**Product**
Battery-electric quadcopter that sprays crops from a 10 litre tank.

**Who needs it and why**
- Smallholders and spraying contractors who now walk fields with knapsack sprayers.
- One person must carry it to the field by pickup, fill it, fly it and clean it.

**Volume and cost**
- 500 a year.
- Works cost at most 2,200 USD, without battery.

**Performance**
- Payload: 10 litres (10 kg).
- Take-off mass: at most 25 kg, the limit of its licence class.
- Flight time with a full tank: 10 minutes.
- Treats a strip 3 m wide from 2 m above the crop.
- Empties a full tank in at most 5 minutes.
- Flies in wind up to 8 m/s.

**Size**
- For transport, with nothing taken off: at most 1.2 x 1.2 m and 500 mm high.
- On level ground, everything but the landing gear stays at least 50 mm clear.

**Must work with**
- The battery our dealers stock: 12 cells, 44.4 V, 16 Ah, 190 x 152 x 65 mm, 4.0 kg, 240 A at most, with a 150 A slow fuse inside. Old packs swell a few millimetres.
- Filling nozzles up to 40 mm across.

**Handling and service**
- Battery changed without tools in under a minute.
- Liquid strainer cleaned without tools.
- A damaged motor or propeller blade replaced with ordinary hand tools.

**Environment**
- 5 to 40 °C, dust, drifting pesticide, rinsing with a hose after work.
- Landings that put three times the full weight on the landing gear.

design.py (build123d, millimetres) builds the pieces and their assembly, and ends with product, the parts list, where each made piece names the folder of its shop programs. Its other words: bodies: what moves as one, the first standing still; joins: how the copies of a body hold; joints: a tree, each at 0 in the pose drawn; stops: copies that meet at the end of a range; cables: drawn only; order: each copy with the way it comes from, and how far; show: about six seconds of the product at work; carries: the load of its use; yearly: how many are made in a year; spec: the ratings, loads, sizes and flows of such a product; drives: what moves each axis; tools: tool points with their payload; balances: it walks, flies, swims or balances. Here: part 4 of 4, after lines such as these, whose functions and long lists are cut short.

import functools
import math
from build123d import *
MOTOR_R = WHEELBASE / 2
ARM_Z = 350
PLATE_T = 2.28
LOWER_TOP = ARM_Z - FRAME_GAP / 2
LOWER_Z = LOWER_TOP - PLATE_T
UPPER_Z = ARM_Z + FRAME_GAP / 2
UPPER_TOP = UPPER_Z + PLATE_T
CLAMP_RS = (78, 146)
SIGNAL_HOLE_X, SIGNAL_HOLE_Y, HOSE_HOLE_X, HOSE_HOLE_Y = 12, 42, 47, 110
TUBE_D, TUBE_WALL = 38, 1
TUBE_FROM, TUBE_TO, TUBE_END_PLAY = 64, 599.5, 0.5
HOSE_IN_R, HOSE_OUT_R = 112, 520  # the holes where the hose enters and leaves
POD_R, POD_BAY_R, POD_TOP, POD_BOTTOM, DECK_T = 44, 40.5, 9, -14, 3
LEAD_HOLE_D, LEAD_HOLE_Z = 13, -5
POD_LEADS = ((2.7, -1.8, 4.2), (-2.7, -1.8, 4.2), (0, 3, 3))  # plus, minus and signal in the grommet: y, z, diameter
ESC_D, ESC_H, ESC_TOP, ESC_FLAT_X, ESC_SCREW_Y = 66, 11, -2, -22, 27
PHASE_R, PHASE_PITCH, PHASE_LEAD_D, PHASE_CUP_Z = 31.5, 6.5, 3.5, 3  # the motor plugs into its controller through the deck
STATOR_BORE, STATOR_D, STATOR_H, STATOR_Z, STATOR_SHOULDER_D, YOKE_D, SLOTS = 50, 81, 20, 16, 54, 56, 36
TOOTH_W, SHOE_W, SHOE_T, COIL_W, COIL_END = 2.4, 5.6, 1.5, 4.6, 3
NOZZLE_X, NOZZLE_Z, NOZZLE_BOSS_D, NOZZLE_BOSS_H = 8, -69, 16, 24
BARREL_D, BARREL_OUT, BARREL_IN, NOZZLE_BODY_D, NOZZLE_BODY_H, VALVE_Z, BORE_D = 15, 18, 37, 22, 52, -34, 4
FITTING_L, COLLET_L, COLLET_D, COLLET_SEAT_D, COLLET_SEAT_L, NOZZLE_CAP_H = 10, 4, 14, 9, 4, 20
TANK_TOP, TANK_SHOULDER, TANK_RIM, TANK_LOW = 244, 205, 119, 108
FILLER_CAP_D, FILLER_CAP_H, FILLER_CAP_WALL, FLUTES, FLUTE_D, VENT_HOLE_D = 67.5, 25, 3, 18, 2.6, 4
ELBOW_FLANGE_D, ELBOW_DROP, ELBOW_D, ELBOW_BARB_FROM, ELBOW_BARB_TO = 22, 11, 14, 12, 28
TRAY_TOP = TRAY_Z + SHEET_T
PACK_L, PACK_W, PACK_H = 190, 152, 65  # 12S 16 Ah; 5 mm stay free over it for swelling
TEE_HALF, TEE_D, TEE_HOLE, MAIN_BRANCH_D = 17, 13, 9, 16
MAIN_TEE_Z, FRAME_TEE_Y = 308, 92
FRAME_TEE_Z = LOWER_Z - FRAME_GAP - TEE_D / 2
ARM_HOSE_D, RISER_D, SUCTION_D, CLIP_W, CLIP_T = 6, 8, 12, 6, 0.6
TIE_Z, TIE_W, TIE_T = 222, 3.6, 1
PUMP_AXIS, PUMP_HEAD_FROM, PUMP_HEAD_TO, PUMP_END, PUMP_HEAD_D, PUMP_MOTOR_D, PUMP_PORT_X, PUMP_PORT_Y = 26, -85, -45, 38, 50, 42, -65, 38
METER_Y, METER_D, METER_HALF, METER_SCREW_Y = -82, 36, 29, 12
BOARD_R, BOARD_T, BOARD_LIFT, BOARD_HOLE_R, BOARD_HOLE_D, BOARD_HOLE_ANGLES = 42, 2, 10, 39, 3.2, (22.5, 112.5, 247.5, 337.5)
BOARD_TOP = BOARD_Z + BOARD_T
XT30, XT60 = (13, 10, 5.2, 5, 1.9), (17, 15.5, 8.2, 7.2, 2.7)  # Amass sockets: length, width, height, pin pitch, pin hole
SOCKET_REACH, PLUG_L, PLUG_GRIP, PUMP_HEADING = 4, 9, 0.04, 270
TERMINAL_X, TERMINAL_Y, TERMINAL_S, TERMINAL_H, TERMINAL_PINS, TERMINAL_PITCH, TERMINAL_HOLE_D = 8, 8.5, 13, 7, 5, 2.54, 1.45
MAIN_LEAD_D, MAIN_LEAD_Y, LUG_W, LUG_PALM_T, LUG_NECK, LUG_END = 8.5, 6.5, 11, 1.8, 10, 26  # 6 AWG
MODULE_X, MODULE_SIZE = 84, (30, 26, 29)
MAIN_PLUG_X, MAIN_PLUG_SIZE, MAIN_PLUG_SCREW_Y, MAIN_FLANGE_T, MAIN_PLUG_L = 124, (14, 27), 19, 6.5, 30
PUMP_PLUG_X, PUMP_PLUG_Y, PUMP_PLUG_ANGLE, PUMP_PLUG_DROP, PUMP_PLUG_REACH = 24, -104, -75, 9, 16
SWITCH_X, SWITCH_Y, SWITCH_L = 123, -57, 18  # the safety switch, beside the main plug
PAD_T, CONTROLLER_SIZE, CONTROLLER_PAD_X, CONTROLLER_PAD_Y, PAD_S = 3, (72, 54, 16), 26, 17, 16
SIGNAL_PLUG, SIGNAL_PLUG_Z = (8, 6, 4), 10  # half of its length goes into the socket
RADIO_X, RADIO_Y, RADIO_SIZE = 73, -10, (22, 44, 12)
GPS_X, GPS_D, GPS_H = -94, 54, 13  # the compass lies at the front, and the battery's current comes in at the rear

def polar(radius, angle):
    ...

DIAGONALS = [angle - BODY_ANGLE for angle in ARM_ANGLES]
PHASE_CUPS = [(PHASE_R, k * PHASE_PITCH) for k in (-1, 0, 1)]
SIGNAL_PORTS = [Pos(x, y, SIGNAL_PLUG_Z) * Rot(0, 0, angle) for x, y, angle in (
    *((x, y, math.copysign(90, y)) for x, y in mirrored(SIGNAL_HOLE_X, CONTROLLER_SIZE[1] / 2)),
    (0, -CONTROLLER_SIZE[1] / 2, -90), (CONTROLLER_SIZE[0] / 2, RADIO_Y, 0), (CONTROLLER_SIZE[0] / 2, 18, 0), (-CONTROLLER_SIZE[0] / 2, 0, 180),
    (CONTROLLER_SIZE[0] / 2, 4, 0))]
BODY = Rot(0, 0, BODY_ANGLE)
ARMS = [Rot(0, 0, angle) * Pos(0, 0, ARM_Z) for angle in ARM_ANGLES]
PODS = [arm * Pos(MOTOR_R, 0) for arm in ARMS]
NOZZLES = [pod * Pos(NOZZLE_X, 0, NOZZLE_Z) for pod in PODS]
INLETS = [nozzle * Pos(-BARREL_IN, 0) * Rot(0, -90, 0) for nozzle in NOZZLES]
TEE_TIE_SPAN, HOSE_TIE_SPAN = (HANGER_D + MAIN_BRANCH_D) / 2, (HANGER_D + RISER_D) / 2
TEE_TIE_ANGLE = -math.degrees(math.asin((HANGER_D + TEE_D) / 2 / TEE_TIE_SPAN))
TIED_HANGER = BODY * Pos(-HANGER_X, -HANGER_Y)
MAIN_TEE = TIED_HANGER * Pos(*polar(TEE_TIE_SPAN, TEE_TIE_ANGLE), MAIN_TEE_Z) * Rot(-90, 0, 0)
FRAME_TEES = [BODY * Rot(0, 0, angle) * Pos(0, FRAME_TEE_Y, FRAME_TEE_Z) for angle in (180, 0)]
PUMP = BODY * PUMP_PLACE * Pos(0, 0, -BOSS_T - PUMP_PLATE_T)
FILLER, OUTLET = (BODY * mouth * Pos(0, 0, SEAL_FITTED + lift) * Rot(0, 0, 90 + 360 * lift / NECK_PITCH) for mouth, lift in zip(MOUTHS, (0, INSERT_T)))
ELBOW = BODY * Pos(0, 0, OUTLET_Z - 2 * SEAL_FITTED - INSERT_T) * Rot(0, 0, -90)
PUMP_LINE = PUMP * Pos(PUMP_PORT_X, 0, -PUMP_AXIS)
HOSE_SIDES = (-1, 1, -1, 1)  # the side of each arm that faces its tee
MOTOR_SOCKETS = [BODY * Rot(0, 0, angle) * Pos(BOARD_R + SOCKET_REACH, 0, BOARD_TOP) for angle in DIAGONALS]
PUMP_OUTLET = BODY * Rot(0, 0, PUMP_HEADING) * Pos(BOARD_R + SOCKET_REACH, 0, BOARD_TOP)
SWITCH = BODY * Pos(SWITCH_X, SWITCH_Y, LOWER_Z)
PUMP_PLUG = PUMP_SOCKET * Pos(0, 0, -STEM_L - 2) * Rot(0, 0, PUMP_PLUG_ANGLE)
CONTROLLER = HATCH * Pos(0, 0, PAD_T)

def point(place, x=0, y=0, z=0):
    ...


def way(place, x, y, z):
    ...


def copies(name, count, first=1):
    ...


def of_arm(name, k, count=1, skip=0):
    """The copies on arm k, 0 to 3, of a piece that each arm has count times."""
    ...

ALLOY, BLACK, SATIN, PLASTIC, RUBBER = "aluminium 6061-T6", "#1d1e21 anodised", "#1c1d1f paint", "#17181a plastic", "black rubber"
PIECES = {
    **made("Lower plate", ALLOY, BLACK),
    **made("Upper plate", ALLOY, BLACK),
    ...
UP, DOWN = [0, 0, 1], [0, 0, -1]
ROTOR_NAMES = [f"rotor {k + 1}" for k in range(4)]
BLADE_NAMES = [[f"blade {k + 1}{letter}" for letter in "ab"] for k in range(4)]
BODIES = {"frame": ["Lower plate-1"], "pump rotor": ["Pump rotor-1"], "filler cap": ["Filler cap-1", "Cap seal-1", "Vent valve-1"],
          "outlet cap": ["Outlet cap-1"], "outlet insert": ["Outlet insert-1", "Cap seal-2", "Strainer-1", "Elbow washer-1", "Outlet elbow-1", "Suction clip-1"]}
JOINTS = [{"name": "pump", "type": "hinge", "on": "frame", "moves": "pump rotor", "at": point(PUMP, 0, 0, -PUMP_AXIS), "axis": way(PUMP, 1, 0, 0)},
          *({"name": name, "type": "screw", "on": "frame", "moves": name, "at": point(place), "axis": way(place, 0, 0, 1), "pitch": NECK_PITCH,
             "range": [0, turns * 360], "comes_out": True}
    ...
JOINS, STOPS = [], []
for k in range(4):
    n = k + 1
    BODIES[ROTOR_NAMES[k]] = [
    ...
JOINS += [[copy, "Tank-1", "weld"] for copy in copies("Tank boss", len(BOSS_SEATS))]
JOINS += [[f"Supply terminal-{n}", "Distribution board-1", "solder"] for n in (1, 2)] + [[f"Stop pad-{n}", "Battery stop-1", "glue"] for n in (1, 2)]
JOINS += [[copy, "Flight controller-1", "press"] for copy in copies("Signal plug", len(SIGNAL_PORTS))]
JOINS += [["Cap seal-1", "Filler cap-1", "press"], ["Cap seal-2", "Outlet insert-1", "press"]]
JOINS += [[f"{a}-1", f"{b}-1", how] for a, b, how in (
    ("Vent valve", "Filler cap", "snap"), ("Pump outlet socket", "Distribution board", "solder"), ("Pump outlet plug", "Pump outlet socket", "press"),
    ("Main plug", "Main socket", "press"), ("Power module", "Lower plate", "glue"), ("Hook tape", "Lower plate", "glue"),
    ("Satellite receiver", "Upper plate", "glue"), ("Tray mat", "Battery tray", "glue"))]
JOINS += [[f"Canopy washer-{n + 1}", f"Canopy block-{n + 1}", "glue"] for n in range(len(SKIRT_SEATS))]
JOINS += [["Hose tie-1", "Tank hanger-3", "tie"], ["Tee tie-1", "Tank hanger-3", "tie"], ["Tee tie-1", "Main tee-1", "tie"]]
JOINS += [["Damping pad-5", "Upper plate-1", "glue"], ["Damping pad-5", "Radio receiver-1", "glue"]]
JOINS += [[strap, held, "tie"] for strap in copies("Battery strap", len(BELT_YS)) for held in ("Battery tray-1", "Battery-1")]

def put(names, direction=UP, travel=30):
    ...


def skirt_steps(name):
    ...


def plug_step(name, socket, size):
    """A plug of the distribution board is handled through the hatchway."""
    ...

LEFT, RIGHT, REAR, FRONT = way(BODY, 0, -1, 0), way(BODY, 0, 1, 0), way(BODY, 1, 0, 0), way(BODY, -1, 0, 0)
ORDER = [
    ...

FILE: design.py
    *(step for k in range(4) for step in (put(f"@pod {k + 1}", UP, 40), put(f"@nozzle {k + 1}", DOWN), put(of_arm("Cover screw", k, 4), DOWN, 15),
                                          put(f"Pod clamp cap-{k + 1}", DOWN, 20), put(of_arm("Pinch screw", k, 4)))),
    *(plug_step(f"Motor plug-{n}", socket, XT60) for n, socket in enumerate(MOTOR_SOCKETS, 1)),
    plug_step("Pump outlet plug-1", PUMP_OUTLET, XT30),
    put("@hatch"), put(copies("Hatch screw", 4), UP, 15), put("Damping pad-5"), put("Radio receiver-1"), put("Satellite receiver-1"),
    *(put(f"Signal plug-{n}", way(CONTROLLER * port, 1, 0, 0), 6) for n, port in enumerate(SIGNAL_PORTS, 1)),
    *skirt_steps("Canopy washer"), put("Canopy-1", UP, 110), *skirt_steps("Canopy screw"),
    *(put(f"@propeller {n}") for n in range(1, 5)), put(copies("Hub screw", 16)), put(copies("Centre screw", 4)),
    {"put": ["Battery-1"], "from": REAR, "travel": 260}, {"put": copies("Battery strap", 3), "in_place": "tied"}, put("Main plug-1", DOWN, 15)]


def along(place, *stations):
    """Stations of a cable in the axes of that place: x, y, z and the way it runs there."""
    return [["frame", point(place, *station[:3]), way(place, *station[3:])] for station in stations]


def cable(d, finish, *parts):
    return {"d": d, "finish": finish, "through": [station for part in parts for station in part]}


# Main rail: a 12S pack, 44.4 V (50.4 V full), 65 A hovering full and 225 A for seconds, in 6 AWG:
#   pack with its 150 A slow fuse, which bears that peak for a minute; anti-spark plug, 150 A continuous and 300 A peak;
#   power module, 250 A; lugs bolted to the 250 A terminals of the distribution board, which is laid out for the peak.
# Motors: each has its own 80 A controller in its pod, fed in 12 AWG from an XT60 socket (16 A hovering, 56 A peak);
#   three phase leads of 14 AWG rise to the winding inside a 60 A plug, which silicone seals in the deck.
# Pump: 44.4 V, 1.4 A, from the XT30 socket behind a 3 A fuse, through the M12 socket and the sleeved lead,
#   which also carries its speed signal, and the flow meter's 5 V and pulses.
# 5 V rail: 3 A from the power module to the flight controller, which feeds the radio receiver, the satellite receiver
#   and the flow meter, and sends each controller its pulse signal.
# Stopping: the pilot disarms by radio, every controller stops without its signal, and the anti-spark plug isolates the pack.
#   There are no brakes or encoders. While the safety switch is locked, the flight controller withholds the motors' signals.
# Each motor controller is set to hold its rotor to 3400 rpm; the peaks above are for 4200.
RED, HOSE = "#b81c18 rubber", "clear"
POLES = ((1, RED), (-1, RUBBER))
PLUG_END = BOARD_R + SOCKET_REACH + PLUG_L
MOTOR_PLUG_Z, PUMP_PLUG_Z = (BOARD_TOP + size[2] / 2 for size in (XT60, XT30))
MAIN_LEAD_Z = BOARD_TOP + TERMINAL_H + MAIN_LEAD_D / 2
CONTROLLER_Z = UPPER_TOP + PLATE_T + PAD_T + SIGNAL_PLUG_Z
SIGNAL_OUT = SIGNAL_PLUG[0] / 2
GROMMET_X = MOTOR_R - POD_R
TEE_END = TEE_HALF + COLLET_L
CABLES = []
for arm, pod, side, diagonal in zip(ARMS, PODS, HOSE_SIDES, DIAGONALS):
    rear, right = (math.copysign(1, v) for v in polar(1, diagonal))
    low = MOTOR_PLUG_Z - ARM_Z
    CABLES += [cable(4.2, colour, along(arm, (PLUG_END, pole * XT60[3] / 2, low, 1, 0, 0), (CLAMP_RS[0], pole * 6, low, 1, 0, 0), (160, pole * 8, low, 1, 0, 0),
                                        (560, pole * 8, low, 1, 0, 0),
                                        (GROMMET_X, pole * POD_LEADS[0][0], LEAD_HOLE_Z + POD_LEADS[0][1], 1, 0, 0),
                                        (MOTOR_R + ESC_FLAT_X, pole * 3, LEAD_HOLE_Z - 4, 1, 0, 0))) for pole, colour in POLES]
    CABLES.append(cable(3, RUBBER, along(BODY, (rear * SIGNAL_HOLE_X, right * (CONTROLLER_SIZE[1] / 2 + SIGNAL_OUT), CONTROLLER_Z, 0, right, 0),
                                         (rear * SIGNAL_HOLE_X, right * SIGNAL_HOLE_Y, UPPER_TOP + 1, 0, 0, -1)),
                        along(arm, (TUBE_FROM + 2, side * 7, 9, 1, -0.1 * side, 0), (140, side * 6, 13, 1, 0, 0), (550, side * 6, 13, 1, 0, 0),
                              (GROMMET_X, 0, LEAD_HOLE_Z + POD_LEADS[2][1], 1, 0, 0),
                              (MOTOR_R + ESC_FLAT_X, 0, LEAD_HOLE_Z, 1, 0, 0))))
    CABLES += [cable(PHASE_LEAD_D, RUBBER, along(pod, (x, y, PHASE_CUP_Z, 0, 0, 1), (x, y, STATOR_Z - COIL_END - 0.5, 0, 0, 1))) for x, y in PHASE_CUPS]
    CABLES.append(cable(ARM_HOSE_D, HOSE,
                        along(BODY, (rear * TEE_END, right * FRAME_TEE_Y, FRAME_TEE_Z, rear, 0, 0), (rear * HOSE_HOLE_X, right * HOSE_HOLE_Y, LOWER_Z, 0, 0, 1)),
                        along(arm, (HOSE_IN_R, side * TUBE_D / 2, 0, 0, -side, 0), (HOSE_IN_R + 25, -side * 6, 2, 1, 0, 0),
                              (HOSE_OUT_R - 100, -side * 2, 6, 1, 0, 0), (HOSE_OUT_R - 25, 0, 7, 1, 0, 0),
                              (HOSE_OUT_R, 0, -TUBE_D / 2 + 1, 0, 0, -1), (HOSE_OUT_R + 24, 0, -50, 1, 0, -0.55),
                              (MOTOR_R + NOZZLE_X - BARREL_IN - FITTING_L - COLLET_L, 0, NOZZLE_Z, 1, 0, 0))))
for pole, colour in POLES:
    y = pole * MAIN_LEAD_Y
    CABLES += [cable(MAIN_LEAD_D, colour, along(BODY, (PACK_L / 2, pole * 23, TRAY_TOP + 12, 1, 0, 0), (MAIN_PLUG_X, y, LOWER_TOP - MAIN_PLUG_L, 0, -0.3 * pole, 1))),
               cable(MAIN_LEAD_D, colour, along(BODY, (MAIN_PLUG_X - MAIN_PLUG_SIZE[0] / 2 - 1, y, MAIN_LEAD_Z, -1, 0, 0),
                                                (MODULE_X + MODULE_SIZE[0] / 2, y, MAIN_LEAD_Z, -1, 0, 0))),
               cable(MAIN_LEAD_D, colour, along(BODY, (MODULE_X - MODULE_SIZE[0] / 2, y, MAIN_LEAD_Z, -1, 0, 0),
                                                (TERMINAL_X + LUG_END, pole * TERMINAL_Y, MAIN_LEAD_Z, -1, 0, 0))),
               cable(2.2, colour, along(BODY, (-pole * XT30[3] / 2, -PLUG_END, PUMP_PLUG_Z, 0, -1, 0), (PUMP_PLUG_X - 2.5 * pole - 7, -88, 358, 0.5, -1, 0),
                                        (PUMP_PLUG_X - 2.5 * pole, PUMP_PLUG_Y + 2, LOWER_TOP + 16, 0, 0, -1)))]
SIGNAL_ENDS = [along(CONTROLLER * port, (SIGNAL_OUT, 0, 0, -1, 0, 0)) for port in SIGNAL_PORTS]
SLEEVED = along(PUMP_PLUG, (PUMP_PLUG_REACH, 0, -PUMP_PLUG_DROP, 1, 0, 0)) + along(BODY, (44, -160, 258, 0.3, -0.15, -1), (80, -160, 145, 0.15, 0.1, -1))
CABLES += [
    cable(3, RUBBER, along(BODY, (MODULE_X + 11, 9, LOWER_TOP + MODULE_SIZE[2], 0, 0, 1), (MODULE_X + 11, 16, UPPER_Z, 0, 0, 1),
                           (MODULE_X - 4, 18, CONTROLLER_Z, -1, 0, 0)), SIGNAL_ENDS[6]),
    cable(3, RUBBER, along(BODY, (GPS_X + GPS_D / 2, 0, UPPER_TOP + GPS_H / 2, 1, 0, 0)), SIGNAL_ENDS[7]),
    cable(3, RUBBER, along(SWITCH, (0, 0, SWITCH_L, 0, 0, 1)),
          along(BODY, (112, -38, 362, -0.2, 1, 0.2), (106, -12, UPPER_Z, -0.2, 0.2, 1), (RADIO_X, -2, 398, -1, 0, 0)), SIGNAL_ENDS[8]),
    cable(3, RUBBER, along(BODY, (RADIO_X - RADIO_SIZE[0] / 2, RADIO_Y, CONTROLLER_Z - 5, -1, 0, 0)), SIGNAL_ENDS[5]),
    cable(3, RUBBER, along(BODY, (PUMP_PLUG_X, PUMP_PLUG_Y - 3, LOWER_TOP + 16, 0, 0, 1), (17, -101, UPPER_Z, -0.35, 0.5, 1), (5, -72, 391, -0.3, 1, 0.1)),
          SIGNAL_ENDS[4]),
    # The sleeved lead to the pump; the flow meter's wires run in it and leave it under the tank
    cable(11, RUBBER, SLEEVED, along(BODY, (56, -139, 93, -1, 0.7, -0.35)), along(PUMP, (PUMP_END - 11, -PUMP_MOTOR_D / 2, -PUMP_AXIS, -0.4, 1, 0))),
    cable(3, "#5a1512 rubber", SLEEVED, along(BODY, (56, -140, 96, -1, 0.4, -0.3), (7, -142, 94, -1, -0.3, 0)),
          along(PUMP, (PUMP_PORT_X + METER_D / 2, METER_Y, -PUMP_AXIS, -1, 0, 0))),
    # The suction hose lies in a loop, so that the strainer comes out with the hose on
    cable(SUCTION_D, HOSE, along(ELBOW, *((-x, 0, -ELBOW_DROP, -1, 0, 0) for x in (ELBOW_BARB_FROM, ELBOW_BARB_TO))),
          along(BODY, (0, 40, 67, 0, 1, 0), (-38, 78, 68, -1, 0, 0), (-76, 40, 70, 0, -1, 0.05)),
          along(PUMP_LINE, *((0, y, 0, 0, -1, 0) for y in (PUMP_PORT_Y, PUMP_HEAD_D / 2)))),
    cable(RISER_D, HOSE, along(PUMP_LINE, *((0, y, 0, 0, -1, 0) for y in (-PUMP_HEAD_D / 2, METER_Y + METER_D / 2)))),
    cable(RISER_D, HOSE, along(PUMP_LINE, *((0, METER_Y - y, 0, 0, -1, 0) for y in (METER_D / 2, METER_HALF))),
          along(BODY, (-80, -227, 132, -0.3, 0.05, 1), (-76, -188, 170, 0.3, 1, 0.55)),
          along(TIED_HANGER, (*polar(HOSE_TIE_SPAN, TEE_TIE_ANGLE), TIE_Z, 0, 0, 1)), along(MAIN_TEE, (0, TEE_END, 0, 0, -1, 0))),
    cable(ARM_HOSE_D, HOSE, along(MAIN_TEE, (TEE_END, 0, 0, 1, 0, 0)), along(FRAME_TEES[0], (0, TEE_END, 0, 0, -1, 0))),
    cable(ARM_HOSE_D, HOSE, along(MAIN_TEE, (-TEE_END, 0, 0, -1, 0, 0)),
          along(BODY, (-106, -157, 310, -1, 0.1, 0.1), (-131, -130, 312, 0, 1, 0), (-127, 30, 308, 0, 1, -0.1), (-110, 98, 278, 0.5, 1, -0.4),
                (-68, 131, 269, 1, 0.15, 0), (-22, 134, 269, 1, 0, 0)),
          along(FRAME_TEES[1], (0, TEE_END, 0, 0, -1, 0)))]

ALL_BLADES = [name for pair in BLADE_NAMES for name in pair]

product = {
    "name": "Ten litre crop spraying quadcopter",
    "yearly": 500,
    "pieces": PIECES,
    "bodies": BODIES,
    "joins": JOINS,
    "joints": JOINTS,
    "stops": STOPS,
    "drives": [*({"joint": ROTOR_NAMES[k], "by": [f"Stator core-{k + 1}", f"Magnet ring-{k + 1}"], "rated": 2.5, "peak": 5, "speed": 3400 * 6, "brake": False}
                 for k in range(4)),
               {"joint": "pump", "by": ["Pump motor-1", "Pump rotor-1"], "rated": 0.15, "peak": 0.3, "speed": 3500 * 6, "brake": False}],
    "tools": [{"on": "Tank-1", "at": [0, 0, (TANK_TOP + TANK_RIM) / 2], "payload_kg": 10}],
    "balances": True,
    "carries": [{"on": ["Tank-1"], "newtons": 100}],
    "cables": CABLES,
    "order": ORDER,
    "show": [{"move": {name: 120 for name in ALL_BLADES}, "seconds": 1},
             {"move": {**{name: 0 for name in ALL_BLADES}, **{name: 180 for name in ROTOR_NAMES}}, "seconds": 1.2},
             {"move": {**{name: 2160 for name in ROTOR_NAMES}, "pump": 1800}, "seconds": 4, "steady": True}],
    "spec": {"grams": 15400, "volts": 44.4, "watts": 2900, "run_hours": 0.17,
             "loads": [{"on": "Hub-1", "newtons": 130, "way": UP}],
             "flows": [{"of": "water", "bar": 0.02, "in": point(FILLER, z=-FILLER_CAP_H), "out": point(ELBOW, 2 - ELBOW_BARB_TO, 0, -ELBOW_DROP), "bore": 5},
                       {"of": "water", "bar": 3.5, "in": point(INLETS[0], z=FITTING_L), "out": point(NOZZLES[0], z=-NOZZLE_BODY_H - 20), "bore": 3}]}}
